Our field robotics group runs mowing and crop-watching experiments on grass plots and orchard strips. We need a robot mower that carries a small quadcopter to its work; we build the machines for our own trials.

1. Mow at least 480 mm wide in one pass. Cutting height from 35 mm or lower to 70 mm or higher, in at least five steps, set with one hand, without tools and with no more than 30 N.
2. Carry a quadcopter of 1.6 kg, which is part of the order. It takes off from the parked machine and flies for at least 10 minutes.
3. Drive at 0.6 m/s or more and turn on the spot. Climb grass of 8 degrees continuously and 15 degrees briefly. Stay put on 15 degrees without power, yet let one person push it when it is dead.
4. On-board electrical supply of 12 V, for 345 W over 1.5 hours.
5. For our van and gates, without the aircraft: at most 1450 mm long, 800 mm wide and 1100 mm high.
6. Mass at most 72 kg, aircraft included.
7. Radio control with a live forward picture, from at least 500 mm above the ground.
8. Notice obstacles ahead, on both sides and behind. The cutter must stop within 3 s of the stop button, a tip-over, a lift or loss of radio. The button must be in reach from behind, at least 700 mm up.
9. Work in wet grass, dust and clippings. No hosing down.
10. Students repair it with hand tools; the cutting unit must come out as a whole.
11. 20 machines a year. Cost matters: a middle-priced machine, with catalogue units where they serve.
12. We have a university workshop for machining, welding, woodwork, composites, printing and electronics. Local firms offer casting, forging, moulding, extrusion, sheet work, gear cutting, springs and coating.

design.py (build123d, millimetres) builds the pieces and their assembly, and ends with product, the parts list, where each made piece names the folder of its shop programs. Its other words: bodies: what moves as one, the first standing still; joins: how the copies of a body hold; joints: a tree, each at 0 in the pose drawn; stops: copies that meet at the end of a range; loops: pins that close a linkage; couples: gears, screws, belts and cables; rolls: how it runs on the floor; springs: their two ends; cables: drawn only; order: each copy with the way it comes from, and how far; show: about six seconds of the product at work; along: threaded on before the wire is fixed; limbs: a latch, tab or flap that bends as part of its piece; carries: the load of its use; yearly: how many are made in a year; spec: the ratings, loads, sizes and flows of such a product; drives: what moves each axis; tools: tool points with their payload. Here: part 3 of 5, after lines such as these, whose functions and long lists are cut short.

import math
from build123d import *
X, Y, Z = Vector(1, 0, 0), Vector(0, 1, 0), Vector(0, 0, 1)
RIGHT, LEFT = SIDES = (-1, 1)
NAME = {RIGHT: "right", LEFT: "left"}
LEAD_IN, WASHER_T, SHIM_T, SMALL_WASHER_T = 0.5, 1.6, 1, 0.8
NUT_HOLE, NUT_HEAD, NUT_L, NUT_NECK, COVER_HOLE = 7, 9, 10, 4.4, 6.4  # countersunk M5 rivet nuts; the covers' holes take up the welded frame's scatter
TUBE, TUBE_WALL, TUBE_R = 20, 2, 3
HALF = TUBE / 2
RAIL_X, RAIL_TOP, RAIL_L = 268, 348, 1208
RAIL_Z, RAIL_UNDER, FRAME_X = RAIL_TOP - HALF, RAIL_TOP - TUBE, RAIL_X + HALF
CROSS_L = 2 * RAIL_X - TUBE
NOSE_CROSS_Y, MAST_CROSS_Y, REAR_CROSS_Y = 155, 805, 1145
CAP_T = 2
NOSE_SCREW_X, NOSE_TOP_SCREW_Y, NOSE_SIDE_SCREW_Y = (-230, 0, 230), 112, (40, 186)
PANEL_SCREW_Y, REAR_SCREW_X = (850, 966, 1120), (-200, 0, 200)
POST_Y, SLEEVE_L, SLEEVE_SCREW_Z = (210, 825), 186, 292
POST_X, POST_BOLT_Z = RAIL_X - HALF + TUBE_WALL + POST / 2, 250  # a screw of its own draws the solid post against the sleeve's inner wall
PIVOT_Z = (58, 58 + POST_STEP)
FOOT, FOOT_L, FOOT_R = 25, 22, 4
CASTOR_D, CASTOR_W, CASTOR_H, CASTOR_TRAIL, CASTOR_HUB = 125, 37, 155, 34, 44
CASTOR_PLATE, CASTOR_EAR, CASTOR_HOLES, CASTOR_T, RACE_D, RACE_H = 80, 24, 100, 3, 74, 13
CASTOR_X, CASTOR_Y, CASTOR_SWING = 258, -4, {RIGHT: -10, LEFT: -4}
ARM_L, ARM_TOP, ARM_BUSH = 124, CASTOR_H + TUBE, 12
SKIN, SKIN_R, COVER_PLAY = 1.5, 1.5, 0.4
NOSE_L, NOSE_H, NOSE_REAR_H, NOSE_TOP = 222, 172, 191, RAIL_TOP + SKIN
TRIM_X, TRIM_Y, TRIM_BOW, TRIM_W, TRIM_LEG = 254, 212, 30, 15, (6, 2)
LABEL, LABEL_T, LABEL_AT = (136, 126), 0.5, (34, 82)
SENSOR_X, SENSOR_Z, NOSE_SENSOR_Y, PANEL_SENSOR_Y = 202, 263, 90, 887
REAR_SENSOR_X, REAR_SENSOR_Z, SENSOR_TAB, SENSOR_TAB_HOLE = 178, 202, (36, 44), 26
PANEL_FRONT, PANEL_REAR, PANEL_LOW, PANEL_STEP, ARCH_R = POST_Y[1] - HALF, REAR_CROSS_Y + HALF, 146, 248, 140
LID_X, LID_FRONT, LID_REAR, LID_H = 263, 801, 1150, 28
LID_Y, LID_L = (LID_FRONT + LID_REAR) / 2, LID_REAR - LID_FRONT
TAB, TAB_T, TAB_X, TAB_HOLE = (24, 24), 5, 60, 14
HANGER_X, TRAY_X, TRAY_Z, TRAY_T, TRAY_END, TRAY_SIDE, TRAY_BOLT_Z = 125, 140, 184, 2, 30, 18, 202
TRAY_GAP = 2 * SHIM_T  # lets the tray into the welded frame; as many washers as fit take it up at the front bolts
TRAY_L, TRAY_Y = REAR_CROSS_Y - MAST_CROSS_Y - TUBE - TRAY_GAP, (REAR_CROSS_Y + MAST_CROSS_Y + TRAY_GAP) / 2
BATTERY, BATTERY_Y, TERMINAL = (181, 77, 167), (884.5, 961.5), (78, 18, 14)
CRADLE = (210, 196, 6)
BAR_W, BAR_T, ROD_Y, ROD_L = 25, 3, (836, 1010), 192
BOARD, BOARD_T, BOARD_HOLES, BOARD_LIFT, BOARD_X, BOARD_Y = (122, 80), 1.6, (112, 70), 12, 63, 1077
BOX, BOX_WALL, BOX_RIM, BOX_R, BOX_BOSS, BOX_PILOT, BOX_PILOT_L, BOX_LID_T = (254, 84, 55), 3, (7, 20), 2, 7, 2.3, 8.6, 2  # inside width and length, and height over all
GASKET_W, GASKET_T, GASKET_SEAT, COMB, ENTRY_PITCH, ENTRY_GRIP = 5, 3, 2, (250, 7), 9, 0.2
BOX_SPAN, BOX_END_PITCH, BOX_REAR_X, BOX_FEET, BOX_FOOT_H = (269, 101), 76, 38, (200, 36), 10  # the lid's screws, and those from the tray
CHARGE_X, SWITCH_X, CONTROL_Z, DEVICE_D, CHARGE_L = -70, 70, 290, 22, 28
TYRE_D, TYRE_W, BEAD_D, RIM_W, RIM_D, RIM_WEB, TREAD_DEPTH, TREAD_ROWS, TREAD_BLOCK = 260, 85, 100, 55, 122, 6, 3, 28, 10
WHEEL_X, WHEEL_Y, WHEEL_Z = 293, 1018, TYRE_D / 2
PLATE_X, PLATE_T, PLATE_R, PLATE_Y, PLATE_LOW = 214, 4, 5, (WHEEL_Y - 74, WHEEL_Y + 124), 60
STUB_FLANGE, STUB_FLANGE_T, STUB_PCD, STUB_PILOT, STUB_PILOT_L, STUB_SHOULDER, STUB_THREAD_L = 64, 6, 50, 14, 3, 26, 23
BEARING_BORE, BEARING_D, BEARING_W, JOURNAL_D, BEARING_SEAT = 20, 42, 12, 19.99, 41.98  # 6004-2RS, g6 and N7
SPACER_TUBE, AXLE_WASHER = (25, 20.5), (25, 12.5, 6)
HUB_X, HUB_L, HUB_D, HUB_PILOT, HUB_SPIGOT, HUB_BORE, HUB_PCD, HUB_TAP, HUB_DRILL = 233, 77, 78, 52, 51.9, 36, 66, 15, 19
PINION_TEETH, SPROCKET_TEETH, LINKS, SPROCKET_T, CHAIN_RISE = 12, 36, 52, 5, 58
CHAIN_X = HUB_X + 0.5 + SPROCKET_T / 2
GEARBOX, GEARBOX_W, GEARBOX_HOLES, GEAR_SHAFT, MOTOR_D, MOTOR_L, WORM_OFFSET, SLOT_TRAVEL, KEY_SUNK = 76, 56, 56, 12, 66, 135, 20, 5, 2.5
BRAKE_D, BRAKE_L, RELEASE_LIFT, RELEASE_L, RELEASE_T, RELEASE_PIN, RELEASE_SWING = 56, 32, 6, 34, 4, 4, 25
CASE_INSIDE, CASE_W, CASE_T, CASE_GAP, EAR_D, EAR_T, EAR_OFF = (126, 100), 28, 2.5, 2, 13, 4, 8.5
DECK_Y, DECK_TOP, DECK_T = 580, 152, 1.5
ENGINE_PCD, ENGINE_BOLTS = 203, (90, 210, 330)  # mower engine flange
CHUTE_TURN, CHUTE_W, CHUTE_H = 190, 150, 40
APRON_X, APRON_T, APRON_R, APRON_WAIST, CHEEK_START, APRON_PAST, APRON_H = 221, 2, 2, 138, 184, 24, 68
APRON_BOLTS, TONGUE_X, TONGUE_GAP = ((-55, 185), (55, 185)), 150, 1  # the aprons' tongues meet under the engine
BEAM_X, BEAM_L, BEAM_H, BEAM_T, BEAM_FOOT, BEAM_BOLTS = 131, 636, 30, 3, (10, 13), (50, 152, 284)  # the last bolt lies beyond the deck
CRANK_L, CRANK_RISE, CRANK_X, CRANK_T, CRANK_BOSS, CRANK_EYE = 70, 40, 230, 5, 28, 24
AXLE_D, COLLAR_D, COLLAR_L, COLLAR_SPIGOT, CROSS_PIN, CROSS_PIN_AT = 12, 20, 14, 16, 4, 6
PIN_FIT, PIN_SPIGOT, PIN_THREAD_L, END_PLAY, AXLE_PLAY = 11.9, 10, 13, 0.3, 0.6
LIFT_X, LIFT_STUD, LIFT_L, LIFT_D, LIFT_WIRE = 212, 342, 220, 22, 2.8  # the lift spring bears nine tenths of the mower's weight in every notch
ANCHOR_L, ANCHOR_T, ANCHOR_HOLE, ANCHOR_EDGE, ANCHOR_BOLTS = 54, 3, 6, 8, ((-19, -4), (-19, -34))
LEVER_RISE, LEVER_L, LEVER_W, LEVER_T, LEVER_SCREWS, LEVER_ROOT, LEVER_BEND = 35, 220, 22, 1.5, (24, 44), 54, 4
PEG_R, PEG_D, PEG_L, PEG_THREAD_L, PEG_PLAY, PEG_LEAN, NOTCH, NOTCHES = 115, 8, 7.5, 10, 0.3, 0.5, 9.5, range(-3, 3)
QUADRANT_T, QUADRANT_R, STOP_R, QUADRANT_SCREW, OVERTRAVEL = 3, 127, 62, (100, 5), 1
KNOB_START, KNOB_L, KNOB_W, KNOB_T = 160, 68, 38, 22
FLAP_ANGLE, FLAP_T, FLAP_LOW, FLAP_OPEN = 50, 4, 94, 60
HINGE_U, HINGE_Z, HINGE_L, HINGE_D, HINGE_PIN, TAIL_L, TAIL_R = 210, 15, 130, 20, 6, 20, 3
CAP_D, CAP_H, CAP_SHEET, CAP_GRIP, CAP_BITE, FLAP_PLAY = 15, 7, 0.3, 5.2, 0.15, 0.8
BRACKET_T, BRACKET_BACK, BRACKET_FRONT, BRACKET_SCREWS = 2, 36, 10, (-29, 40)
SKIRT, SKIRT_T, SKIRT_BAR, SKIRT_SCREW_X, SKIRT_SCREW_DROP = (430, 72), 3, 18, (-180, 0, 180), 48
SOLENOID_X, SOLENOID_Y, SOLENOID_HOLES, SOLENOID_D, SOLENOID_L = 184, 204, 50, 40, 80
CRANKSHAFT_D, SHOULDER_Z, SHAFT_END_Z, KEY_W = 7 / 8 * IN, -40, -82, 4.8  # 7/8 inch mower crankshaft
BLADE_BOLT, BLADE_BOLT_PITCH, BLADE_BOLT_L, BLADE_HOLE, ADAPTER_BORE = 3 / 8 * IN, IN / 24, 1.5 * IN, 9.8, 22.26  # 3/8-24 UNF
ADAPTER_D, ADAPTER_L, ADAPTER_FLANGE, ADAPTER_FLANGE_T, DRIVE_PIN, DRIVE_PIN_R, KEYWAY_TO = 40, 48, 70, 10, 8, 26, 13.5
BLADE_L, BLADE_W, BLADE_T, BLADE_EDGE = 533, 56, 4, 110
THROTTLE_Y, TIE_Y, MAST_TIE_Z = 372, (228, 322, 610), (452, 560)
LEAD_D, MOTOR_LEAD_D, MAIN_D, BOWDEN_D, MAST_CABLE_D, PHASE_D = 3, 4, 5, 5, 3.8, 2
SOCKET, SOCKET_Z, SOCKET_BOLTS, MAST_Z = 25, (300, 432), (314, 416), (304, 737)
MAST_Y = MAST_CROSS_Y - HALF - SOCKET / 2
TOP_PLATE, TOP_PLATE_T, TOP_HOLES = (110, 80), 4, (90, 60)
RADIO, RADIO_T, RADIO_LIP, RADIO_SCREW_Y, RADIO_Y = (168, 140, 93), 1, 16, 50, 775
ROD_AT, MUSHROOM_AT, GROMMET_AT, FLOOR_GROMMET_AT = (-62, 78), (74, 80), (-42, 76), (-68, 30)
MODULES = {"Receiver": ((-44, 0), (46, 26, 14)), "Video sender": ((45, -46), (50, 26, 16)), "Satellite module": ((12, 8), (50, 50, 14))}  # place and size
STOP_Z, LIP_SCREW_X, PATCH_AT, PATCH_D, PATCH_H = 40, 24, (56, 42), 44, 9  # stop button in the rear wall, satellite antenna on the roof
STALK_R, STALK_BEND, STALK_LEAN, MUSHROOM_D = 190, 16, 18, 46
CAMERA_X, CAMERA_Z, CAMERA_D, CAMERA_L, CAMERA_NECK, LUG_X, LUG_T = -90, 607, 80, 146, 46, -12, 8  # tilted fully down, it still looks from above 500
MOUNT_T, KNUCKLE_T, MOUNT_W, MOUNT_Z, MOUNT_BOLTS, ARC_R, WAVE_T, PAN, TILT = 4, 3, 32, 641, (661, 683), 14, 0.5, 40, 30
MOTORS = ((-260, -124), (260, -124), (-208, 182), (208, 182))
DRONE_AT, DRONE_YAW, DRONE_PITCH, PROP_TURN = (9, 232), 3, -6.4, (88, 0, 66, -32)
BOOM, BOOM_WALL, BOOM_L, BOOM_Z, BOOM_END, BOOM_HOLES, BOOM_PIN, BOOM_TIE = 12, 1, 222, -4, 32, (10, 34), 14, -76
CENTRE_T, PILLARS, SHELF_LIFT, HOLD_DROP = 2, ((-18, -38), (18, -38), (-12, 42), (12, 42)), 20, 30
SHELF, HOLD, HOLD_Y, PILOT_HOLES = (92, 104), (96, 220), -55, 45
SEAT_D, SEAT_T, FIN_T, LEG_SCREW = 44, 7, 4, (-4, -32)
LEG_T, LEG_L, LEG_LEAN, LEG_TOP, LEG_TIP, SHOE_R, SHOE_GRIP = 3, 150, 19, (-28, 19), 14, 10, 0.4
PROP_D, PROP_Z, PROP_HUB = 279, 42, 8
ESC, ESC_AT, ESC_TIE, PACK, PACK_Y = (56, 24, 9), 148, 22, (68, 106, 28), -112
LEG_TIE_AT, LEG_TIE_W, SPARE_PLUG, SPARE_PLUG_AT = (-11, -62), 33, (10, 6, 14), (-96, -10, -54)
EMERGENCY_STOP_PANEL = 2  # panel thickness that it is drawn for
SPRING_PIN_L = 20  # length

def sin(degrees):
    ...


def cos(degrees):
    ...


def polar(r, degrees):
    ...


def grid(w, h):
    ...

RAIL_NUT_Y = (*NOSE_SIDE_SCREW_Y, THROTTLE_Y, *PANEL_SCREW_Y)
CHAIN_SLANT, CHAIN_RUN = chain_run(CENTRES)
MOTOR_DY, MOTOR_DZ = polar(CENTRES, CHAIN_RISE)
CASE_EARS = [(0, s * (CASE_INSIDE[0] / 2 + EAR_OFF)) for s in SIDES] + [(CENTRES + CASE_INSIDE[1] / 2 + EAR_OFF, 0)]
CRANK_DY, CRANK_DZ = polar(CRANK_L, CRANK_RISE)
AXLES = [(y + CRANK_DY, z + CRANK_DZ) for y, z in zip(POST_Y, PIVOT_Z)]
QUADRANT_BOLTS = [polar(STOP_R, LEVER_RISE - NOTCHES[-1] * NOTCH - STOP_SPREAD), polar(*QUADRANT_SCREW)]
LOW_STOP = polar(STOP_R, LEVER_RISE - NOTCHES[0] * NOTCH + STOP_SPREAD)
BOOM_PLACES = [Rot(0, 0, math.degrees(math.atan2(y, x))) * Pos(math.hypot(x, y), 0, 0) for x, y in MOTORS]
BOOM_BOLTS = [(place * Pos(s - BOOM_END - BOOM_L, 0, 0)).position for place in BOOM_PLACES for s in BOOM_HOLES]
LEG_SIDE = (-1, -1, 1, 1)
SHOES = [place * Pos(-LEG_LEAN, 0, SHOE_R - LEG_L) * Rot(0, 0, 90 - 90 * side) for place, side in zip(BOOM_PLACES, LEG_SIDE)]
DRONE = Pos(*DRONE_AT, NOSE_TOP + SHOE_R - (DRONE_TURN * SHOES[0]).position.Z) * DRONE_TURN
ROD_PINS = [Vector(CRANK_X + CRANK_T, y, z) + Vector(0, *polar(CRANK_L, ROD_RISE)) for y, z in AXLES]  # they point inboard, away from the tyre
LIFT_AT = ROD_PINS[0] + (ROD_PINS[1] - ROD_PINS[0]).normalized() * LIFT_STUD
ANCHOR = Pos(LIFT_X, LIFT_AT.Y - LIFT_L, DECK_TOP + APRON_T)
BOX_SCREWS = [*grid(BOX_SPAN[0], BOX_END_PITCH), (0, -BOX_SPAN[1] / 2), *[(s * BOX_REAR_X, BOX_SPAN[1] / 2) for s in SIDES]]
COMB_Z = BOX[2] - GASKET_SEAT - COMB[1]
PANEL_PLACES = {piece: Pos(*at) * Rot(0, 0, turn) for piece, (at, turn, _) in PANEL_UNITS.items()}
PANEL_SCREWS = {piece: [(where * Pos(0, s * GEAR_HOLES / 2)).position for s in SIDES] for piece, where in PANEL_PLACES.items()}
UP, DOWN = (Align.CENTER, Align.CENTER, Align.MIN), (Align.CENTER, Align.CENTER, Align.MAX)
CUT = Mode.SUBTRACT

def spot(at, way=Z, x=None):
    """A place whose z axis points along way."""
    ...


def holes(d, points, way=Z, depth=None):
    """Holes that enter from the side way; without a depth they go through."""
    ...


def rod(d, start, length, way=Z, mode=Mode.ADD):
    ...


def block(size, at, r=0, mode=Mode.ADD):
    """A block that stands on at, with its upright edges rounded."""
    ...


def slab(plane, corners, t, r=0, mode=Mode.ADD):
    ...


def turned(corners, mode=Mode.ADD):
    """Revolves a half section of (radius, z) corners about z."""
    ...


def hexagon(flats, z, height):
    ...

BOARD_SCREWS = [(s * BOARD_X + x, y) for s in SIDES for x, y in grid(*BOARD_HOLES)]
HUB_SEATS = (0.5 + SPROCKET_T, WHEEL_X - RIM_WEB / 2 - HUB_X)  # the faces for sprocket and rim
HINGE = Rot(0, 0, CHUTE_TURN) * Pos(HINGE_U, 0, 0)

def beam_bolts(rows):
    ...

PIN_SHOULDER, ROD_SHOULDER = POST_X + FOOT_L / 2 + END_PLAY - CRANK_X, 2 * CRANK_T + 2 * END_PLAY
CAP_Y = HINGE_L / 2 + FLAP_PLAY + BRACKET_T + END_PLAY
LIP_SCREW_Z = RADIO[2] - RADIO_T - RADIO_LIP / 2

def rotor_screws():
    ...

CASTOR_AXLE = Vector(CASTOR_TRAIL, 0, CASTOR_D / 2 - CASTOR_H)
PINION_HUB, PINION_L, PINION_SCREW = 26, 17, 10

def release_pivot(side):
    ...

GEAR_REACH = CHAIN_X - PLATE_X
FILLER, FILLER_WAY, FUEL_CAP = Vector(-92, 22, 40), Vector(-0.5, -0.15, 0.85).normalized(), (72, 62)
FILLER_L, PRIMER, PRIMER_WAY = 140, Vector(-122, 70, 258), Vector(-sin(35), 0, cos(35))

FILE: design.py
def make_blade():
    """A mulching blade, for work with the flap shut. z = 0 lies in its top face; it turns clockwise seen from above."""
    with BuildPart() as blade:
        block((BLADE_L, BLADE_W, BLADE_T), (0, 0, -BLADE_T), 3)
        for turn in (0, 180):
            tip = Plane.YZ.rotated((0, 0, turn)).offset(BLADE_L / 2 - BLADE_EDGE)
            slab(tip, [(-BLADE_W / 2 - 1, -BLADE_T - 0.2), (-BLADE_W / 2 + 7.5, 0.3), (-BLADE_W / 2 - 1, 0.3)], BLADE_EDGE, mode=CUT)  # bevel
            for k in range(5):  # teeth, which throw the clippings back onto the edge
                slab(tip.offset(k * BLADE_EDGE / 5), [(BLADE_W / 2 - 22, -BLADE_T), (BLADE_W / 2, 8), (BLADE_W / 2 - 2, 11.5), (BLADE_W / 2 - 23, 0)], BLADE_EDGE / 5 - 7)
        holes(BLADE_HOLE, [(0, 0)])
        holes(DRIVE_PIN + 0.3, [(s * DRIVE_PIN_R, 0) for s in SIDES])
    return blade.part


# Bought units of the mast. The camera's origin lies on its tilt axis, and it looks along +z.

CAMERA_FACE = CAMERA_NECK + CAMERA_L


def make_camera_body():
    r = CAMERA_D / 2
    with BuildPart() as camera:
        turned([(0, CAMERA_NECK - 8), (16, CAMERA_NECK - 8), (r - 2, CAMERA_NECK, 8), (r - 2, CAMERA_FACE - 34), (r, CAMERA_FACE - 32), (r, CAMERA_FACE, 3), (r - 8, CAMERA_FACE), (r - 8, CAMERA_FACE - 9), (0, CAMERA_FACE - 9)])
        slab(Plane.YZ.offset(LUG_X), [(-ARC_R - 8, -9, 6), (9, -9, 6), (9, CAMERA_NECK), (-ARC_R - 8, CAMERA_NECK)], LUG_T)
        block((16, 10, 70), (0, r + 1, CAMERA_NECK + 30))  # rail for the hood
        holes(5, [(0, 0, 0), (0, -ARC_R, 0)], X)
    return camera.part


def make_camera_hood():
    r = CAMERA_D / 2
    half = [(r - 1, -20), (r + 9, 10, 6), (r - 5, r - 8, 10), (r - 16, r - 2, 3), (r - 20, r + 8, 4)]
    inner = [(r - 2.6, -19), (r + 7, 10, 5), (r - 6.4, r - 9.4, 8), (r - 17.6, r - 3.2, 4), (r - 21.4, r + 6, 3)]
    both = lambda side: side + [(-c[0], *c[1:]) for c in reversed(side)]
    with BuildPart() as hood:
        slab(Plane.XY.offset(CAMERA_NECK + 2), both(half) + both(inner)[::-1], CAMERA_L + 6)
        slab(Plane.YZ.offset(-r - 10), [(-21, CAMERA_FACE - 28), (30, CAMERA_FACE + 9), (-21, CAMERA_FACE + 9)], CAMERA_D + 20, mode=CUT)
    return hood.part


def make_camera_window():
    r = CAMERA_D / 2 - 8
    with BuildPart() as window:
        turned([(0, CAMERA_FACE - 9), (r, CAMERA_FACE - 9), (r, CAMERA_FACE - 1), (r - 3, CAMERA_FACE - 1), (r - 3, CAMERA_FACE - 5), (21, CAMERA_FACE - 5), (21, CAMERA_FACE - 1), (18, CAMERA_FACE - 1), (17, CAMERA_FACE - 4), (0, CAMERA_FACE - 3)])
    return window.part


def make_camera_lamps():
    with BuildPart() as lamps:
        turned([(24.4, CAMERA_FACE - 5), (25.6, CAMERA_FACE - 5), (25.6, CAMERA_FACE - 4.5), (24.4, CAMERA_FACE - 4.5)])
        with Locations((0, 0, CAMERA_FACE - 5)), PolarLocations(25, 18):
            Cylinder(2, 3, align=UP)
    return lamps.part


def make_rod_antenna():
    """An angled SMA socket through the wall at z = 0; +y points up."""
    with BuildPart() as antenna:
        rod(6, (0, 0, -7), 7)
        rod(11, (0, 0, 0), 20)
        with BuildSketch(Plane.XY.offset(14)):
            Polygon((0, -6), (5.5, -6), (5.5, 22), (4.2, 26), (3.6, 92), (2, 94), (0, 94), align=None)
        revolve(axis=Axis((0, 0, 14), Y))
    return antenna.part


def make_antenna_socket():
    with BuildPart() as socket:
        rod(6, (0, 0, -7), 7)
        hexagon(9, 0, 9)
        block((8, 10, 8), (0, 0, 9))
    return socket.part


def make_mushroom_antenna():
    """It stands on the socket and bends toward +x."""
    foot, r = Vector(0, 5, 13), MUSHROOM_D / 2
    with BuildPart() as head:
        turned([(0, -5), (5, -5), (8, -1), (r, 0, 2), (r, 6, 2), (13, 14, 10), (0, 15)])
    with BuildPart() as antenna:
        with BuildSketch(Plane(foot, z_dir=Y)) as stalk:
            Circle(1.7)
        revolve(stalk.sketch, Axis(foot + X * STALK_R, -Z), STALK_BEND)
        add(spot(foot + Vector(1 - cos(STALK_BEND), sin(STALK_BEND)) * STALK_R, Vector(sin(STALK_BEND), cos(STALK_BEND))) * head.part)
    return antenna.part


def make_line_plug():
    """A mated plug and socket, moulded onto their cable along z."""
    half = [(MAST_CABLE_D / 2, 17), (3, 17), (4.5, 11), (4.5, 0.5), (4, 0.5)]
    with BuildPart() as plug:
        turned(half + [(r, -z) for r, z in reversed(half)])
    return plug.part


def make_satellite_antenna():
    with BuildPart() as antenna:
        turned([(0, -7), (3, -7), (3, 0), (PATCH_D / 2, 0), (PATCH_D / 2 - 3, PATCH_H, 6), (0, PATCH_H)])
    return antenna.part


def make_module(w, l, h):
    with BuildPart() as module:
        block((w, l, h), (0, 0, 0), 2)
    return module.part


# Bought units of the quadcopter

def make_rotor_base():
    with BuildPart() as base:
        turned([(2.1, 0), (16, 0), (17.5, 3), (17.5, 5), (6, 5), (6, 7), (14, 7), (14, 21), (2.1, 21)])
        holes(3, [(*p, 0) for p in rotor_screws()], -Z, 5)
    return base.part


def make_rotor_can():
    with BuildPart() as can:
        turned([(14.4, 5.6), (17.5, 5.6), (17.5, 22), (14.4, 22)])
    return can.part


def make_rotor_cap():
    with BuildPart() as cap:
        turned([(0, 22), (17.5, 22), (17.5, 24), (10, 30), (0, 30)])
        holes(6, [(*polar(11.5, 72 * k), 30) for k in range(5)], Z, 6)
    return cap.part


def make_rotor_shaft():
    """With the propeller driver and its M6 stud."""
    with BuildPart() as driver:
        turned([(0, 30), (6.5, 30), (6.5, PROP_Z - 4), (8, PROP_Z - 2), (8, PROP_Z), (3, PROP_Z), (3, PROP_Z + PROP_HUB + 8), (0, PROP_Z + PROP_HUB + 8)])
    return driver.part


def make_spinner():
    with BuildPart() as spinner:
        turned([(0, 0), (6.5, 0), (6.5, 9, 12), (2.5, 20, 2), (0, 20)])
        holes(6, [(0, 0, 0)], -Z, 10)
        holes(2.5, [(0, 0, 12.5)], X)
    return spinner.part


def make_propeller(hand):
    rows = ((0.03, 9, 22, 3.6), (0.18, 17, 24, 3), (0.38, 29, 19, 2.2), (0.6, 32, 14, 1.8), (0.8, 26, 11, 1.4), (0.94, 16, 9, 1.1), (1, 6, 8, 0.8))  # share of radius, chord, angle, thickness
    foil = lambda c, t: Wire([Edge.make_three_point_arc((-c / 2, 0), (0, 0.8 * t), (c / 2, 0)), Edge.make_three_point_arc((c / 2, 0), (0, -0.2 * t), (-c / 2, 0))])
    blade = Solid.make_loft([Plane.YZ * Location((0, PROP_HUB / 2 - 0.5 + 4 * share ** 2, share * PROP_D / 2), hand * angle) * foil(chord, thick) for share, chord, angle, thick in rows])
    with BuildPart() as propeller:
        rod(15, (0, 0, 0), PROP_HUB)
        with PolarLocations(0, 2):
            add(blade)
        holes(6.1, [(0, 0)])
    return propeller.part


def make_flight_controller():
    with BuildPart() as pilot:
        block((PILOT_HOLES + 12, PILOT_HOLES + 22, 1.6), (0, 0, 0), 3)
        block((14, 14, 2), (0, 0, 1.6))
        for s in SIDES:
            block((30, 7, 7), (0, s * 28, 1.6))
        holes(3.2, grid(PILOT_HOLES, PILOT_HOLES))
    return pilot.part


def make_video_unit():
    with BuildPart() as unit:
        block((62, 44, 26), (0, 0, 0), 2)
        for k in range(-3, 4):  # fins
            block((3.5, 6, 26), (8 * k, -22, 0), mode=CUT)
        block((12, 44, 2), (0, 0, 0), mode=CUT)  # between its feet
    return unit.part


# Where each copy stands, what it moves with, and the order in which it goes in

PLACES, BODIES, JOINS, STEPS = {}, {"frame": []}, [], [[]]


def place(piece, where, body="frame"):
    PLACES.setdefault(piece, []).append(where)
    name = f"{piece}-{len(PLACES[piece])}"
    BODIES.setdefault(body, []).append(name)
    return name


def step(names, way=None, travel=30, **words):
    STEPS[-1].append({"put": list(names), **({"from": list(way), "travel": travel} if way else {}), **words})


def toward(where, way=Z):
    """A direction of that place, in the product."""
    return (where * Pos(way)).position - where.position


def put(piece, where, way=Z, travel=30, body="frame", **joins):
    """One copy in one step; joins name the copies that it is joined to, by kind."""
    name = place(piece, where, body)
    step([name], way, travel)
    JOINS.extend([name, other, kind] for kind, others in joins.items() for other in others)
    return name


def unit(parts, way=Z, travel=30):
    """The parts of one bought unit, as (piece, place, body)."""
    names = [place(*part) for part in parts]
    step(names, way, travel)
    return names


def fasten(piece, points, way, body="frame", on=Location(), detour=()):
    """Screws, nuts or washers that come along their own axis, after a detour if they lie deep. A thread without a lock nut gets medium thread lock."""
    length = float(piece.rpartition("x")[2]) if "x" in piece.split()[-1] else 12
    names = [place(piece, on * spot(p, way), body) for p in points]
    if detour:
        step(names, path=[list(move) for move in (toward(on, way) * (length + 2), *detour)])
    else:
        step(names, toward(on, way), length + 2)
    return names


def bolt(screw, points, way, grip, body="frame", on=Location(), detour=()):
    """Screws with lock nuts behind a grip. Through a bare tube they are cross pins, and an M5 is drawn to 1.5 N m only."""
    names = fasten(screw, points, way, body, on)
    fasten("Lock nut " + screw.split()[-1].partition("x")[0], [Vector(p) - way * grip for p in points], -way, body, on, detour)
    return names


def washered(screw, points, body="frame", on=Location()):
    """Screws with a plain washer under each head, along the z of that place."""
    size = screw.split()[-1].partition("x")[0]
    fasten("Washer " + size, points, Z, body, on)
    fasten(screw, [Vector(p) + Z * (WASHER_T if size == "M6" else SMALL_WASHER_T) for p in points], Z, body, on)


def tie(piece, where, *others, body="frame"):
    name = place(piece, where, body)
    step([name], in_place="tied")
    JOINS.extend([name, other, "tie"] for other in others)


def aside():
    STEPS.append([])


def bring(group, way=None, travel=30, path=()):
    steps = STEPS.pop()
    STEPS[-1].append({"group": group, "steps": steps})
    step(["@" + group], way, travel, **({"path": [list(move) for move in path]} if path else {}))


JOINTS, COUPLES, DRIVES = [], [], []


def hinge(name, on, moves, at, axis, **words):
    JOINTS.append({"name": name, "type": "hinge", "on": on, "moves": moves, "at": list(Vector(at)), "axis": list(axis), **words})


def weld_frame():
    """MIG welded in a jig, dressed flush under covers and castors, then powder coated."""
    front = put("Front tube", spot((-FRAME_X, HALF, RAIL_Z), X, -Y), None)
    rails = [put("Side rail", spot((s * RAIL_X, 0, RAIL_Z), Y, X * s), weld=[front]) for s in SIDES]
    across = lambda y, z, x=Y: spot((-CROSS_L / 2, y, z), X, x)
    put("Cross tube", across(NOSE_CROSS_Y, RAIL_Z), weld=rails)
    middle = put("Cross tube", across(MAST_CROSS_Y, RAIL_Z), weld=rails)
    rear = put("Rear tube", across(REAR_CROSS_Y, RAIL_Z), weld=rails)
    corners, seats = [], {}
    for s, rail in zip(SIDES, rails):
        put("Tube cap", spot((s * RAIL_X, RAIL_L, RAIL_Z), Y, X), Y, weld=[rail])
        corners.append(put("Corner post", spot((s * RAIL_X, HALF, ARM_TOP), Z, Y), -Z, weld=[rail, front]))
        for y in POST_Y:
            sleeve = put("Post sleeve", spot((s * RAIL_X, y, RAIL_UNDER), -Z, X * s), -Z, weld=[rail])
            seats[sleeve] = [spot((s * FRAME_X, y, SLEEVE_SCREW_Z), X * s)]
        for y, cross, e in ((MAST_CROSS_Y, middle, 1), (REAR_CROSS_Y, rear, -1)):
            put("Tray hanger", spot((s * HANGER_X, y, RAIL_UNDER), -Z, Y), -Z, weld=[cross])
            put("Lid tab", spot((s * TAB_X, LID_Y - e * (LID_L / 2 - COVER_PLAY), RAIL_TOP), Y * e, -X * e), weld=[cross])
    low = put("Cross tube", across(HALF, ARM_TOP + HALF), weld=corners)
    put("Sensor tab", Pos(0, TUBE, ARM_TOP + HALF), Y, weld=[low])
    for s, corner in zip(SIDES, corners):
        arm = put("Castor arm", spot((s * CASTOR_X, CASTOR_Y - ARM_L / 2, ARM_TOP - HALF), Y, Z), -Z, weld=[corner, low])
        for e in SIDES:
            put("Arm bush", Pos(s * CASTOR_X, CASTOR_Y + e * CASTOR_HOLES / 2, CASTOR_H), -Z, weld=[arm])
            put("Tube cap", spot((s * CASTOR_X, CASTOR_Y + e * ARM_L / 2, ARM_TOP - HALF), Y * e, X), Y * e, weld=[arm])
    plates = [put(NAME[s].title() + " drive plate", Pos(s * PLATE_X, WHEEL_Y, WHEEL_Z), -Z, weld=[rail]) for s, rail in zip(SIDES, rails)]
    axle = put("Axle tube", spot((-PLATE_X, WHEEL_Y, WHEEL_Z), X, Y), -Z, 60, weld=plates)
    put("Sensor tab", Pos(0, WHEEL_Y + HALF, WHEEL_Z), Y, weld=[axle])
    put("Mast socket", Pos(0, MAST_Y, SOCKET_Z[0]), -Y, weld=[middle])
    seats |= {front: [spot((x, 0, RAIL_Z), -Y) for x in NOSE_SCREW_X], rear: [spot((x, PANEL_REAR, RAIL_Z), Y) for x in REAR_SCREW_X],
              **{rail: [Pos(s * RAIL_X, NOSE_TOP_SCREW_Y, RAIL_TOP), *[spot((s * FRAME_X, y, RAIL_Z), X * s) for y in RAIL_NUT_Y]] for s, rail in zip(SIDES, rails)}}
    for holder, places in seats.items():  # set after coating
        for seat in places:
            put("Rivet nut", seat, toward(seat), NUT_L + 2, stake=[holder])


def fit_castor(s):
    swivel, wheel, head = f"{NAME[s]} swivel", f"{NAME[s]} castor wheel", Pos(s * CASTOR_X, CASTOR_Y, CASTOR_H)
    fork = head * Rot(0, 0, CASTOR_SWING[s])
    axle = fork * spot(CASTOR_AXLE, Y)
    unit([("Castor plate", head * Rot(0, 0, 90), "frame"), ("Castor fork", fork, swivel), ("Castor centre", axle, wheel), ("Castor tyre", axle, wheel)], -Z)
    hinge(swivel, "frame", swivel, head.position, Z)
    hinge(wheel, swivel, wheel, axle.position, toward(axle))
    ears = [(s * CASTOR_X, CASTOR_Y + e * CASTOR_HOLES / 2) for e in SIDES]
    fasten("Hex bolt M8x30", [(*p, CASTOR_H - CASTOR_T) for p in ears], -Z)
    step([place("Dome nut M8", Pos(*p, ARM_TOP)) for p in ears], path=[[0, 0, 12], [s * 40, 0, 0]])


def fit_drive(s):
    out, wheel, motor = X * s, f"{NAME[s]} wheel", f"{NAME[s]} motor"
    face, along = s * (PLATE_X + PLATE_T), Vector(0, -MOTOR_DY, -MOTOR_DZ).normalized()
    run = spot((s * CHAIN_X, WHEEL_Y + MOTOR_DY, WHEEL_Z + MOTOR_DZ), X, along)
    gearbox = spot((s * PLATE_X, WHEEL_Y + MOTOR_DY, WHEEL_Z + MOTOR_DZ), out, -Z * s)
    keyed = spot(gearbox.position, out, toward(run, Vector(polar(1, 90 - CHAIN_SLANT))))
    aside()
    release, pivot = f"{NAME[s]} brake release", (gearbox * Pos(release_pivot(s))).position
    case, shaft, lever = unit([(NAME[s].title() + " gearmotor", gearbox, "frame"), ("Gearmotor shaft", keyed, motor), ("Brake release", Pos(pivot), release)], None)
    put("Encoder", gearbox * spot((0, 0, -GEARBOX_W), -Z, X), -out)
    fasten("Cap screw M3x8", [(e * 23, 0, -GEARBOX_W - 3) for e in SIDES], -Z, on=gearbox)
    put("Gearmotor key", keyed * spot((GEAR_SHAFT / 2 - KEY_SUNK, 0, GEAR_REACH - 7), X, Z), toward(keyed, X), 6, motor)
    bring(motor, -out, 40)
    washered("Cap screw M6x16", [(x, y, PLATE_T) for x, y in grid(GEARBOX_HOLES, GEARBOX_HOLES)], on=gearbox)
    pinion = put("Pinion", keyed * Pos(0, 0, GEAR_REACH), out, 25, motor)
    fasten("Set screw M5x6", [(0, GEAR_SHAFT / 2 + 6, GEAR_REACH - PINION_SCREW)], Y, motor, keyed)
    stub = spot((face, WHEEL_Y, WHEEL_Z), out, Y)
    put("Stub axle", stub, out)
    for turn, past in ((0, -Z), (90, Y)):  # the nuts pass beside the axle tube
        bolt("Button screw M6x20", [(*polar(STUB_PCD / 2, turn + a), STUB_FLANGE_T) for a in (0, 180)], Z, STUB_FLANGE_T + PLATE_T, on=stub, detour=[past * 220])
    gap = 90 - CHAIN_SLANT - (math.ceil(CHAIN_RUN) - CHAIN_RUN) * 360 / SPROCKET_TEETH
    hub = spot((s * HUB_X, WHEEL_Y, WHEEL_Z), out, toward(run, Vector(polar(1, gap))))
    circle = [polar(HUB_PCD / 2, 45 + k) for k in range(0, 360, 90)]
    aside()
    shell = put("Wheel hub", hub, None, body=wheel)
    for z, way in ((0, -out), (HUB_L - BEARING_W, out)):
        rings = unit([("Bearing outer ring", hub * Pos(0, 0, z), wheel), ("Bearing inner ring", hub * Pos(0, 0, z), "frame")], way, 15)
        JOINS.append([rings[0], shell, "press"])
        if not z:
            put("Bearing spacer", hub * Pos(0, 0, BEARING_W), out, HUB_L)
    sprocket = put("Wheel sprocket", hub * Pos(0, 0, CHAIN_X - HUB_X), -out, body=wheel)
    fasten("Button screw M6x16", [(*p, HUB_SEATS[0] - SPROCKET_T) for p in circle], -Z, wheel, hub)
    bring(wheel, out, 100)
    put("Axle washer", hub * Pos(0, 0, HUB_L), out)
    fasten("Lock nut M12", [(0, 0, HUB_L + AXLE_WASHER[2])], Z, on=hub)
    chain = place("Chain", run)
    step([chain], in_place="opened")
    cover, middle = spot(stub.position, out, -along), hub * Pos(0, 0, WHEEL_X - HUB_X)
    put("Chain case", cover, out, 120)
    washered("Button screw M4x10", [(*ear, EAR_T) for ear in CASE_EARS], on=cover)
    unit([("Rim", middle, wheel), ("Tyre", middle, wheel)], out, 90)
    washered("Cap screw M6x20", [(*p, RIM_WEB / 2) for p in circle], wheel, middle)
    hinge(wheel, "frame", wheel, hub.position, X)
    hinge(motor, "frame", motor, run.position, X)
    hinge(release, "frame", release, pivot, X, range=[0, RELEASE_SWING], holds_by=[case, lever])
    COUPLES.append({"follows": motor, "drive": wheel, "between": [pinion, sprocket], "belt": chain})
    # 120 W at 3200 rpm through a 20:1 worm (70%) and the 3:1 chain (95%). The worm does not lock itself; the brake holds 48 N m at the wheel.
    DRIVES.append({"joint": wheel, "by": [case, shaft], "rated": 14, "peak": 25, "speed": 320, "brake": True})


BACK = spot((0, PANEL_REAR, 0), -Y, X)
BOARD_BOX, BOARD_Z = Pos(0, BOARD_Y, TRAY_Z), TRAY_Z + BOARD_LIFT
REAR_SENSORS = [spot((s * REAR_SENSOR_X, PANEL_REAR + SKIN, REAR_SENSOR_Z), Y) for s in SIDES]


def fit_sensor(face, *path, wall=SKIN):
    put("Sensor", face, toward(face), 25)
    step([place("Sensor nut", face * Pos(0, 0, -wall - 5))], path=[list(move) for move in path])


def fit_switch(device, head, face, nut_z):
    unit([(device + " body", face, "frame"), (head, face, device.lower())], Y, 20)
    put(device + " nut", face * Pos(0, 0, nut_z), -Y, 15)
    put(device + " contacts", face, -Y, 10)

def fit_board_box():
    """It slides in under the units on the rear panel; its lid goes on once the leads lie in the lower comb."""
    aside()
    box = put("Board box", BOARD_BOX, None)
    put("Cable comb", BOARD_BOX * spot((0, -BOX[1] / 2, COMB_Z), -Y, X), glue=[box])
    for s, board in zip(SIDES, ("Controller board", "Driver board")):
        put(board, Pos(s * BOARD_X, BOARD_Y, BOARD_Z), Z, BOX[2])
    fasten("Tapping screw 2.9x9.5", [(*p, BOARD_LIFT + BOARD_T) for p in BOARD_SCREWS], Z, on=BOARD_BOX)
    bring("board box", path=[-Y * 80, Z * 200])
    fasten("Tapping screw 2.9x9.5", [(*p, -TRAY_T) for p in grid(*BOX_FEET)], -Z, on=BOARD_BOX)
    aside()
    lid = put("Box lid", BOARD_BOX * Pos(0, 0, BOX[2]), None)
    gasket = put("Box gasket", BOARD_BOX * Pos(0, 0, BOX[2] - GASKET_T), -Z, glue=[lid])
    put("Cable comb", BOARD_BOX * spot((0, -BOX[1] / 2 - GASKET_W, COMB_Z), Y, X), -Z, glue=[gasket])
    bring("box lid", path=[Z * 12, -Y * 80, Z * 150])
    fasten("Tapping screw 2.9x9.5", [(*p, BOX[2] + BOX_LID_T) for p in BOX_SCREWS], Z, on=BOARD_BOX)


def fit_battery_bay():
    put("Tray", Pos(0, TRAY_Y, TRAY_Z), Z, 200)
    for y in range(0, TRAY_GAP, SHIM_T):
        step([place("Washer M5", spot((s * HANGER_X, MAST_CROSS_Y + HALF + y, TRAY_BOLT_Z), Y)) for s in SIDES], -Z)
    bolt("Button screw M5x35", [(s * HANGER_X, MAST_CROSS_Y - HALF, TRAY_BOLT_Z) for s in SIDES], -Y, TUBE + TRAY_GAP + TRAY_T)
    aside()
    put("Rear panel", BACK * Pos(0, 0, -SKIN), None)
    for piece, where in PANEL_PLACES.items():
        put(piece, BACK * where, -Y)
        fasten("Button screw M4x8", [p - Z * SKIN for p in PANEL_SCREWS[piece]], -Z, on=BACK)
    fit_switch("Main switch", "Main switch key", spot((SWITCH_X, PANEL_REAR + SKIN, CONTROL_Z), Y, X), -6 - SKIN)
    JOINS.append(["Main switch contacts-1", "Main switch body-1", "snap"])
    put("Charging socket", spot((CHARGE_X, PANEL_REAR + SKIN, CONTROL_Z), Y), Y, CHARGE_L + 2)
    put("Socket nut", spot((CHARGE_X, PANEL_REAR, CONTROL_Z), -Y, Z), -Y, CHARGE_L)
    for face in REAR_SENSORS:
        fit_sensor(face, -Y * 20)
    bring("rear panel", Y, 70)
    fasten("Button screw M5x12", [(x, PANEL_REAR + SKIN, RAIL_Z) for x in REAR_SCREW_X], Y)
    bolt("Button screw M5x30", [(s * HANGER_X, PANEL_REAR + SKIN, TRAY_BOLT_Z) for s in SIDES], Y, SKIN + TUBE + TRAY_T)
    fit_board_box()
    put("Battery cradle", Pos(0, sum(ROD_Y) / 2, TRAY_Z), Z, 200)
    for y in ROD_Y:
        put("Battery rod", Pos(0, y, TRAY_Z - TRAY_T - 9 + ROD_L))
    fasten("Lock nut M6", [(0, y, TRAY_Z - TRAY_T) for y in ROD_Y], -Z)
    fasten("Washer M6", [(0, y, TRAY_Z + CRADLE[2]) for y in ROD_Y], Z)
    fasten("Nut M6", [(0, y, TRAY_Z + CRADLE[2] + WASHER_T) for y in ROD_Y], Z)
    for y in BATTERY_Y:
        put("Battery", Pos(0, y, TRAY_Z), Z, 200)
    put("Battery bar", Pos(0, sum(ROD_Y) / 2, TRAY_Z + BATTERY[2]))
    fasten("Lock nut M6", [(0, y, TRAY_Z + BATTERY[2] + BAR_T) for y in ROD_Y], Z)


DECK, ENGINE_SEAT = Pos(0, DECK_Y, DECK_TOP), Pos(0, DECK_Y, DECK_TOP + APRON_T)
LEVER_WAY = Vector(0, -cos(LEVER_RISE), sin(LEVER_RISE))
LEVER = spot((-CRANK_X, *AXLES[1]), X, LEVER_WAY)
QUADRANT = spot((-APRON_X, *AXLES[1]), -X, -Y)
CRANKS = ("front crank", "rear crank")
LIFT_SPRING = spot((LIFT_X, ANCHOR.position.Y + ANCHOR_HOLE / 2, LIFT_AT.Z), Y, X)
COIL = DECK * HINGE * spot((0, 0, HINGE_Z), -Y, X)
ON_LEVER = ["Lever peg-1", "Lever knob-1"]
SOLENOID = DECK * Pos(SOLENOID_X, SOLENOID_Y, APRON_T)


def fit_crank(end, s, body):
    out, (y, z) = X * s, AXLES[end]
    crank = spot((s * CRANK_X, y, z), out, Vector(0, -CRANK_DY, -CRANK_DZ))
    pin = crank * Pos(CRANK_L, 0, 0)
    aside()
    arm = put("Rod crank" if s == LEFT else "Lever crank" if end else "Crank", crank, None, body=body)
    collar = put("Crank collar", crank, out, 10, body, weld=[arm])
    put("Crank pin", pin, out, 10, body, weld=[arm])
    if s == LEFT:
        put("Rod pin", spot(ROD_PINS[end], -X), -X, 10, body, weld=[arm])
    elif end:
        lever = put("Height lever", LEVER, X, 10, body)
        fasten("Button screw M5x8", [(r, 0, LEVER_T) for r in LEVER_SCREWS], Z, body, LEVER)
        put("Lever peg", LEVER * spot((PEG_R, 0, LEVER_T), -Z), X, 12, body)
        ON_LEVER.extend(fasten("Lock nut M5", [(PEG_R, 0, 0)], -Z, body, LEVER))
        put("Lever knob", LEVER * Pos(KNOB_START, 0, LEVER_T / 2), LEVER_WAY, 50, body, glue=[lever])
    bring(f"{NAME[s]} {body}", out, 25)
    put("Spring pin", crank * spot((0, SPRING_PIN_L / 2, CRANK_T + COLLAR_L - CROSS_PIN_AT), Y), toward(crank, Y), 22, body, press=[collar, f"Height axle-{end + 1}"])
    put("Pin spacer", pin * Pos(0, 0, CRANK_T), out, 60, body)
    aside()
    foot = put("Post foot", spot((s * (POST_X - FOOT_L / 2), POST_Y[end], PIVOT_Z[end]), out, Y), None)
    put("Hanger post", Pos(s * POST_X, POST_Y[end], PIVOT_Z[end] + FOOT / 2), weld=[foot])
    bring(f"{NAME[s]} post {end + 1}", out, 40)
    fasten("Washer M8", [(0, 0, PIN_SHOULDER)], Z, body, pin)
    fasten("Lock nut M8", [(0, 0, PIN_SHOULDER + WASHER_T)], Z, body, pin)


def deck_bolts(points, over, on=DECK):
    """M6 screws from inside the deck, each on a washer, through so much sheet over it."""
    fasten("Washer M6", [(*p, -DECK_T) for p in points], -Z, "deck", on)
    bolt("Button screw M6x20", [(*p, -DECK_T - WASHER_T) for p in points], -Z, WASHER_T + DECK_T + over, "deck", on)


def fit_tie_rod():
    bar = spot(ROD_PINS[0] - X * (CRANK_T + END_PLAY), -X, ROD_PINS[1] - ROD_PINS[0])
    aside()
    put("Tie rod", bar, None, body="tie rod")
    fasten("Nut M6", [(LIFT_STUD, 0, CRANK_T)], Z, "tie rod", bar)
    reach = bar.position.X - LIFT_X + LIFT_WIRE  # the spring hooks on between this screw's head and the nut
    bolt("Cap screw M6x30", [(LIFT_STUD, 0, reach)], Z, reach, "tie rod", bar)
    bring("tie rod", path=[-X * 19, Z * 150])
    for pin, body in zip(ROD_PINS, CRANKS):
        fasten("Washer M8", [pin - X * ROD_SHOULDER], -X, body)
        fasten("Lock nut M8", [pin - X * (ROD_SHOULDER + WASHER_T)], -X, body)
    put("Spring anchor", ANCHOR, body="deck")
    bolt("Button screw M6x16", [(*p, ANCHOR_T) for p in ANCHOR_BOLTS], Z, ANCHOR_T + APRON_T, "deck", ANCHOR, [-Y * 55, -Z * 150])
    put("Lift spring", LIFT_SPRING, body="deck")


def fit_mower():
    aside()
    put("Deck", DECK, None, body="deck")
    for end, (piece, turn) in enumerate((("Front apron", 180), ("Rear apron", 0))):
        aside()
        hood = put(piece, DECK * Rot(0, 0, turn), None, body="deck")
        if end:
            put("Quadrant", QUADRANT, -X, 10, "deck")
            bolt("Cap screw M6x12", [(*p, QUADRANT_T) for p in QUADRANT_BOLTS], Z, QUADRANT_T + APRON_T, "deck", QUADRANT)
            bolt("Cap screw M6x12", [(*LOW_STOP, QUADRANT_T)], Z, QUADRANT_T, "deck", QUADRANT)
            skirt = spot((0, AXLES[1][0] + APRON_PAST + APRON_R + APRON_T, DECK_TOP - SKIRT_SCREW_DROP), Y, -X)
            put("Skirt", skirt, Y, 10, "deck")
            put("Skirt bar", skirt * Pos(0, 0, SKIRT_T), Y, 10, "deck")
            bolt("Button screw M5x16", [(x, 0, SKIRT_T + APRON_T) for x in SKIRT_SCREW_X], Z, SKIRT_T + 2 * APRON_T, "deck", skirt)
            put("Brake solenoid", SOLENOID, body="deck")
            fasten("Button screw M4x8", [(e * SOLENOID_HOLES / 2, 0, -APRON_T) for e in SIDES], -Z, "deck", SOLENOID)
        for s in SIDES:
            put("Axle bush", spot((s * APRON_X, *AXLES[end]), X * s), X * s, 10, "deck", press=[hood])  # the crank then traps its flange
        bring(piece.lower(), Z, 100)
        deck_bolts(APRON_BOLTS, APRON_T, DECK * Rot(0, 0, turn))
    for s in SIDES:
        put("Deck beam", ENGINE_SEAT * spot((s * BEAM_X, 0, 0), Z, X * s), body="deck")
    for turn in (0, 180):
        deck_bolts(beam_bolts(BEAM_BOLTS[:-1]), APRON_T + BEAM_T, DECK * Rot(0, 0, turn))
        bolt("Button screw M6x16", [(*p, BEAM_T) for p in beam_bolts(BEAM_BOLTS[-1:])], Z, BEAM_T + APRON_T, "deck", ENGINE_SEAT * Rot(0, 0, turn))  # heads up, to pass under the tray
    knuckle = DECK * HINGE
    put("Flap bracket", knuckle, body="deck")
    bolt("Button screw M5x12", [(BRACKET_SCREWS[0], e * BRACKET_SCREWS[1], BRACKET_T) for e in SIDES], Z, BRACKET_T + DECK_T, "deck", knuckle)
    put("Discharge flap", DECK * Rot(0, 0, CHUTE_TURN), toward(knuckle, X + Z).normalized(), 60, "flap")
    put("Flap spring", COIL, toward(knuckle, Vector(-cos(16), 0, sin(16))), 36, "deck")
    pin = put("Flap pin", knuckle * spot((0, -CAP_Y - CAP_GRIP, HINGE_Z), Y), toward(knuckle, Y), HINGE_L + 20, "deck")
    for e in SIDES:
        put("Pin cap", knuckle * spot((0, e * CAP_Y, HINGE_Z), Y * e), toward(knuckle, Y * e), 8, "deck", clamp=[pin])
    for end, body in enumerate(CRANKS):
        put("Height axle", spot((-CRANK_X - CRANK_T - COLLAR_L, *AXLES[end]), X, Vector(0, -CRANK_DY, -CRANK_DZ)), -X, 500, body)
        for s in SIDES:
            fit_crank(end, s, body)
    fit_tie_rod()
    on = ENGINE_SEAT
    engine = unit([("Engine block", on, "deck"), ("Crankshaft", on, "blade"), ("Engine cowl", on, "deck"), ("Silencer", on, "deck"), ("Air cleaner", on, "deck"), ("Primer bulb", on * spot(PRIMER, PRIMER_WAY), "deck"),
                   ("Oil cap", on * spot(FILLER + FILLER_WAY * FILLER_L, FILLER_WAY), "deck"), ("Fuel cap", on * Pos(*FUEL_CAP, 271), "deck")], Z, 100)
    fasten("Washer M8", [(*polar(ENGINE_PCD / 2, a), -DECK_T) for a in ENGINE_BOLTS], -Z, "deck", DECK)
    fasten("Hex bolt M8x20", [(*polar(ENGINE_PCD / 2, a), -DECK_T - WASHER_T) for a in ENGINE_BOLTS], -Z, "deck", DECK)
    seat = on * Pos(0, 0, SHOULDER_Z - ADAPTER_L)
    put("Blade key", on * Pos(CRANKSHAFT_D / 2 - 0.1, 0, SHOULDER_Z - 20), X, 8, "blade")
    adapter = put("Blade adapter", seat, -Z, 50, "blade")
    for e in SIDES:
        put("Drive pin", seat * Pos(e * DRIVE_PIN_R, 0, -BLADE_T), -Z, 16, "blade", press=[adapter])
    put("Blade", seat, -Z, 30, "blade")
    put("Friction washer", seat * Pos(0, 0, -BLADE_T - 3), -Z, 10, "blade")  # it also keeps the drive pins in
    put("Blade bolt", seat * spot((0, 0, -BLADE_T - 3), -Z), -Z, 40, "blade")
    bring("mower", -Z, 420)
    for s in SIDES:
        fasten("Cap screw M6x16", [(s * (RAIL_X - HALF), y, POST_BOLT_Z) for y in POST_Y], -X * s)
    hinge("rear crank", "frame", "rear crank", (0, POST_Y[1], PIVOT_Z[1]), X)
    hinge("height", "rear crank", "deck", (0, *AXLES[1]), -X, range=[NOTCHES[0] * NOTCH, NOTCHES[-1] * NOTCH], after={"lever": LEVER_BEND}, holds_by=["Lever peg-1", "Quadrant-1"])
    hinge("front crank", "frame", "front crank", (0, POST_Y[0], PIVOT_Z[0]), X)
    hinge("tie rod", "rear crank", "tie rod", ROD_PINS[1], X)
    hinge("blade", "deck", "blade", DECK.position, -Z)
    hinge("flap", "deck", "flap", (knuckle * Pos(0, 0, HINGE_Z)).position, toward(knuckle, -Y), range=[0, FLAP_OPEN])
    DRIVES.append({"joint": "blade", "by": engine[:2], "rated": 8.5, "peak": 9.5, "speed": 17400, "brake": True})  # 2.6 kW at 2900 rpm


SENSORS = ([spot((s * SENSOR_X, -SKIN, SENSOR_Z), -Y) for s in SIDES]
           + [spot((s * (FRAME_X + SKIN + play), y, SENSOR_Z), X * s) for y, play in ((NOSE_SENSOR_Y, COVER_PLAY), (PANEL_SENSOR_Y, 0)) for s in SIDES])
GROUND_SENSOR = spot((0, TUBE + SENSOR_TAB_HOLE, ARM_TOP + HALF), -Z)
REAR_GROUND_SENSOR = spot((0, WHEEL_Y + HALF + SENSOR_TAB_HOLE, WHEEL_Z), -Z)  # notices a lift at the rear
THROTTLE = spot((-FRAME_X, THROTTLE_Y, RAIL_Z), -X, -Y)


def fit_covers():
    skin = FRAME_X + SKIN
    for face in (GROUND_SENSOR, REAR_GROUND_SENSOR):
        fit_sensor(face, Z * 20, wall=CAP_T)
    aside()
    cover = put("Nose cover", Pos(0, 0, RAIL_TOP), None)
    put("Label", Pos(*LABEL_AT, NOSE_TOP), glue=[cover])
    put("Edge trim", Pos(0, TRIM_Y + TRIM_BOW, RAIL_TOP), Y, 20, glue=[cover])
    bring("nose", Z, 220)
    for face in SENSORS[:4]:
        fit_sensor(face, toward(face) * -60, -Z * 150)
    fasten("Button screw M5x12", [(x, -SKIN, RAIL_Z) for x in NOSE_SCREW_X], -Y)
    fasten("Button screw M5x12", [(s * RAIL_X, NOSE_TOP_SCREW_Y, NOSE_TOP) for s in SIDES], Z)
    for s, face in zip(SIDES, SENSORS[4:]):
        put("Side panel", spot((min(s * FRAME_X, s * skin), WHEEL_Y, WHEEL_Z), X, Y), Z, 220)
        fit_sensor(face, X * -20 * s)
        for screws, post, play in ((NOSE_SIDE_SCREW_Y, POST_Y[0], COVER_PLAY), (PANEL_SCREW_Y, POST_Y[1], 0)):
            fasten("Button screw M5x12", [(s * (skin + play), y, SLEEVE_SCREW_Z if y == post else RAIL_Z) for y in (*screws, post)], X * s)
    unit([("Throttle housing", THROTTLE, "frame"), ("Throttle lever", THROTTLE, "throttle")], -X)
    fasten("Button screw M5x35", [(0, 0, 24)], Z, on=THROTTLE)
    hinge("throttle", "frame", "throttle", THROTTLE.position, X, range=[-25, 25], holds_by=["Throttle housing-1", "Throttle lever-1"])
    for s, rail in zip(SIDES, ("Side rail-1", "Side rail-2")):
        for y in TIE_Y:
            piece, drop = ("Bowden tie", BOWDEN_D + 0.2) if s == RIGHT and y > THROTTLE_Y else ("Rail tie", 0)
            tie(piece, spot((s * (RAIL_X - LEAD_D / 2 - 0.1), y, RAIL_Z - drop / 2), Y, X), rail)
    for x in (50, 120):  # the rear ground sensor's lead lies on the axle tube
        tie("Rail tie", spot((x, WHEEL_Y, WHEEL_Z + LEAD_D / 2 + 0.1), X, Z), "Axle tube-1")


def fit_lid():
    aside()
    lid = put("Lid", spot((0, LID_Y, RAIL_TOP + LID_H), -Z, X), None)
    for s in SIDES:
        put("Lid end strip", spot((0, LID_Y + s * (LID_L / 2 + SKIN), RAIL_TOP + 1), Y * s, -X * s), Y * s, glue=[lid])
        put("Lid side strip", spot((s * (LID_X + SKIN), LID_Y, RAIL_TOP + 1), X * s, Y * s), X * s, glue=[lid])
    bring("lid", Z, 40)
    for s in SIDES:
        fasten("Button screw M5x8", [(e * TAB_X, LID_Y + s * (LID_L / 2 + SKIN), RAIL_TOP + TAB_HOLE) for e in SIDES], Y * s)


RADIO_BOX = Pos(0, RADIO_Y, MAST_Z[1] + TOP_PLATE_T + RADIO_T)
RADIO_FACE = RADIO_BOX * spot((0, -RADIO[1] / 2, 0), -Y, X)
CAMERA = spot((CAMERA_X, MAST_Y, CAMERA_Z), -Y, X)
STOP_FACE = RADIO_BOX * spot((0, RADIO[1] / 2, STOP_Z), Y, Z)
LINE_PLUGS = {RIGHT: spot((-44, 690, 764), Vector(-1, -1, 6)), LEFT: spot((-10, 700, 702), Vector(-1, -2, 4))}


def fit_mast():
    aside()
    mast = put("Mast", Pos(0, MAST_Y, MAST_Z[0]), None)
    put("Mast plate", Pos(0, MAST_Y, MAST_Z[1]), weld=[mast])
    bring("mast", Z, 140)
    bolt("Button screw M5x35", [(-SOCKET / 2, MAST_Y, z) for z in SOCKET_BOLTS], -X, SOCKET)
    pivot = Pos(CAMERA_X, MAST_Y, MOUNT_Z)
    aside()
    unit([(piece, CAMERA, "camera") for piece in ("Camera body", "Camera hood", "Camera window", "Camera lamps")], None)
    put("Camera knuckle", pivot, -X, 30, "camera head")
    fasten("Wave washer M5", [(LUG_X - KNUCKLE_T, 0, 0)], -X, "camera", CAMERA)
    tilt = fasten("Button screw M5x10", [(LUG_X - KNUCKLE_T - WAVE_T, 0, 0), (LUG_X - KNUCKLE_T, -ARC_R, 0)], -X, "camera", CAMERA)
    put("Camera bracket", pivot)
    fasten("Wave washer M5", [(0, 0, MOUNT_T)], Z, "camera head", pivot)
    pan_screws = fasten("Button screw M5x16", [(0, 0, MOUNT_T + WAVE_T), (ARC_R, 0, MOUNT_T)], Z, "camera head", pivot)
    fasten("Lock nut M5", [(x, 0, -KNUCKLE_T) for x in (0, ARC_R)], -Z, "camera head", pivot)
    bring("camera", -X, 30)
    bolt("Button screw M5x35", [(-HALF - MOUNT_T, MAST_Y, z) for z in MOUNT_BOLTS], -X, MOUNT_T + TUBE)
    hinge("pan", "frame", "camera head", pivot.position, Z, range=[-PAN, PAN], holds_by=[pan_screws[1], "Camera bracket-1"])
    hinge("tilt", "camera head", "camera", CAMERA.position, X, range=[-TILT, TILT], holds_by=[tilt[1], "Camera knuckle-1"])
    chassis = put("Radio chassis", RADIO_BOX)
    fasten("Button screw M4x10", [(x, y + MAST_Y - RADIO_Y, 0) for x, y in grid(*TOP_HOLES)], Z, on=RADIO_BOX)
    for piece, (at, size) in MODULES.items():
        put(piece, RADIO_BOX * Pos(*at, 0), Z, 100, glue=[chassis])
    put("Grommet", RADIO_FACE * Pos(*GROMMET_AT, 0), -Y, 8)
    put("Grommet", RADIO_BOX * Pos(*FLOOR_GROMMET_AT, 0), -Z, 8)
    put("Rod antenna", RADIO_FACE * Pos(*ROD_AT, 0), -Y, 10)
    unit([(piece, RADIO_FACE * Pos(*MUSHROOM_AT, 0) * Rot(0, 0, -STALK_LEAN), "frame") for piece in ("Antenna socket", "Mushroom antenna")], -Y, 10)
    fasten("Thin nut M6", [(*p, -RADIO_T) for p in (ROD_AT, MUSHROOM_AT)], -Z, on=RADIO_FACE)
    fit_switch("Stop button", "Stop button head", STOP_FACE, EMERGENCY_STOP_PANEL - RADIO_T)
    aside()
    put("Radio cover", RADIO_BOX, None)
    put("Satellite antenna", RADIO_BOX * Pos(*PATCH_AT, RADIO[2]), Z, 10)
    fasten("Thin nut M6", [(*PATCH_AT, RADIO[2] - RADIO_T)], -Z, on=RADIO_BOX)
    bring("radio cover", path=[Z * 8, Y * 150])
    fasten("Tapping screw", [(s * LIP_SCREW_X, RADIO[1] / 2 + RADIO_T, LIP_SCREW_Z) for s in SIDES], Y, on=RADIO_BOX)
    for s in SIDES:
        fasten("Tapping screw", [(s * (RADIO[0] / 2 + RADIO_T), e * RADIO_SCREW_Y, RADIO_LIP / 2) for e in SIDES], X * s, on=RADIO_BOX)
    for z in MAST_TIE_Z:
        tie("Mast tie", spot((0, MAST_Y - MAST_CABLE_D / 2 - 0.1, z), Z, -Y), mast)
    for where in LINE_PLUGS.values():
        put("Line plug", where, -Y)


LOWER_Z, UPPER_Z = BOOM_Z - BOOM / 2 - CENTRE_T, BOOM_Z + BOOM / 2
HOLD_Z, SHELF_Z = LOWER_Z - HOLD_DROP, UPPER_Z + CENTRE_T + SHELF_LIFT


def build_drone():
    up = toward(DRONE)
    on = lambda *at: DRONE * Pos(*at)
    screws = lambda piece, points, z, way: fasten(piece, [(*tuple(p)[:2], z) for p in points], way, "drone", DRONE)
    pillars = lambda piece, points, z, way: step([place(piece, on(*p, z), "drone") for p in points], way)
    aside()
    put("Centre plate", on(0, 0, LOWER_Z), None, body="drone")
    pillars("Standoff M3x30", PILLARS, HOLD_Z, -up)
    screws("Button screw M3x6", PILLARS, LOWER_Z + CENTRE_T, Z)
    booms = [put("Boom", DRONE * p * spot((-BOOM_END - BOOM_L, 0, BOOM_Z), X, Z), up, 15, "drone") for p in BOOM_PLACES]
    aside()
    put("Centre plate", on(0, 0, UPPER_Z), None, body="drone")
    pillars("Standoff M3x20", PILLARS, UPPER_Z + CENTRE_T, up)
    screws("Button screw M3x6", PILLARS, UPPER_Z, -Z)
    bring("upper plate", up, 10)
    bolt("Cap screw M3x25", [(p.X, p.Y, UPPER_Z + CENTRE_T) for p in BOOM_BOLTS], Z, BOOM + 2 * CENTRE_T, "drone", DRONE)
    for k, (boom, end, side, shoe, turn, hand) in enumerate(zip(booms, BOOM_PLACES, LEG_SIDE, SHOES, PROP_TURN, (-1, 1, 1, -1))):
        seat, rotor = DRONE * end, f"rotor {k + 1}"
        put("Motor mount", seat, toward(seat, X), 30, "drone")
        bolt("Cap screw M3x25", [(-BOOM_END - BOOM_PIN, 0, BOOM_Z + BOOM / 2 + 2.2)], Z, BOOM + 4.4, "drone", seat)
        motor = unit([("Rotor base", seat, "drone"), ("Rotor can", seat, rotor), ("Rotor cap", seat, rotor), ("Rotor shaft", seat, rotor)], up)
        fasten("Cap screw M3x8", [(*p, 3.2 - SEAT_T) for p in rotor_screws()], -Z, "drone", seat)
        leg = put("Drone leg", seat * spot((0, side * (FIN_T + LEG_T) / 2 + LEG_T / 2, 0), -Y, X), toward(seat, Y * side), 10, "drone")
        bolt("Button screw M3x12", [(LEG_SCREW[0], side * (FIN_T / 2 + LEG_T), LEG_SCREW[1])], Y * side, FIN_T + LEG_T, "drone", seat)
        put("Drone shoe", DRONE * shoe, -up, 12, "drone", clamp=[leg])
        if side < 0:
            tie("Leg tie", seat * Pos(LEG_TIE_AT[0], side * (FIN_T + LEG_T) / 2, LEG_TIE_AT[1]), leg, body="drone")
        under = DRONE * end * Pos(ESC_AT - end.position.length, 0, BOOM_Z - BOOM / 2 - ESC[2])
        controller = put("Speed controller", under, -up, 10, "drone", glue=[boom])
        for s in SIDES:
            tie("Controller tie", under * spot((s * ESC_TIE, 0, (ESC[2] + BOOM) / 2), X, -Y), boom, controller, body="drone")
        tie("Boom tie", seat * spot((BOOM_TIE, 0, BOOM_Z + PHASE_D / 2 + 0.1), X, -Y), boom, body="drone")
        put("Left propeller" if hand > 0 else "Right propeller", on(*MOTORS[k], PROP_Z) * Rot(0, 0, turn - DRONE_YAW), up, 20, rotor)
        put("Spinner", seat * Pos(0, 0, PROP_Z + PROP_HUB), up, 10, rotor)
        hinge(rotor, "drone", rotor, seat.position, up * hand)
        DRIVES.append({"joint": rotor, "by": motor[:2], "rated": 0.18, "peak": 0.28, "speed": 48000})  # 900 KV: 18 A and 27 A
    aside()
    tray = put("Pack tray", on(0, 0, HOLD_Z - CENTRE_T), None, body="drone")
    put("Power module", on(0, 2, HOLD_Z), up, 10, "drone", glue=[tray])
    put("Video unit", on(0, PACK_Y - 24, HOLD_Z), up, 10, "drone", glue=[tray])
    bring("pack tray", -up, 30)
    screws("Button screw M3x6", PILLARS, HOLD_Z - CENTRE_T, -Z)
    pack = put("Flight pack", on(0, PACK_Y, HOLD_Z - CENTRE_T - PACK[2]), -up, 10, "drone")
    tie("Pack strap", DRONE * spot((0, PACK_Y, HOLD_Z - (PACK[2] + CENTRE_T) / 2), X, Y), pack, tray, body="drone")
    aside()
    shelf = put("Pilot shelf", on(0, 0, SHELF_Z), None, body="drone")
    corners = grid(PILOT_HOLES, PILOT_HOLES)
    pillars("Standoff M3x10", corners, SHELF_Z + CENTRE_T, up)
    screws("Button screw M3x6", corners, SHELF_Z, -Z)
    bring("shelf", up, 20)
    screws("Button screw M3x6", PILLARS, SHELF_Z + CENTRE_T, Z)
    put("Flight controller", on(0, 0, SHELF_Z + CENTRE_T + 10), up, 10, "drone")
    screws("Button screw M3x6", corners, SHELF_Z + CENTRE_T + 11.6, Z)
    put("Flight receiver", on(-37, 4, SHELF_Z + CENTRE_T), up, 10, "drone", glue=[shelf])
    put("Spare plug", DRONE * BOOM_PLACES[0] * Pos(SPARE_PLUG_AT), -up, 10, "drone")
    bring("drone", Z, 250)
    # It only stands there, and takes off before the engine is started, since a rear foot rests on the silencer's guard. Its free flight is a slide
    JOINTS.append({"name": "take off", "type": "slide", "on": "frame", "moves": "drone", "at": list(DRONE.position), "axis": [0, 0, 1], "range": [0, 300], "loose": True})


weld_frame()
for side in SIDES:
    fit_castor(side)
    fit_drive(side)
fit_battery_bay()
fit_mower()
fit_covers()
fit_lid()
fit_mast()
build_drone()
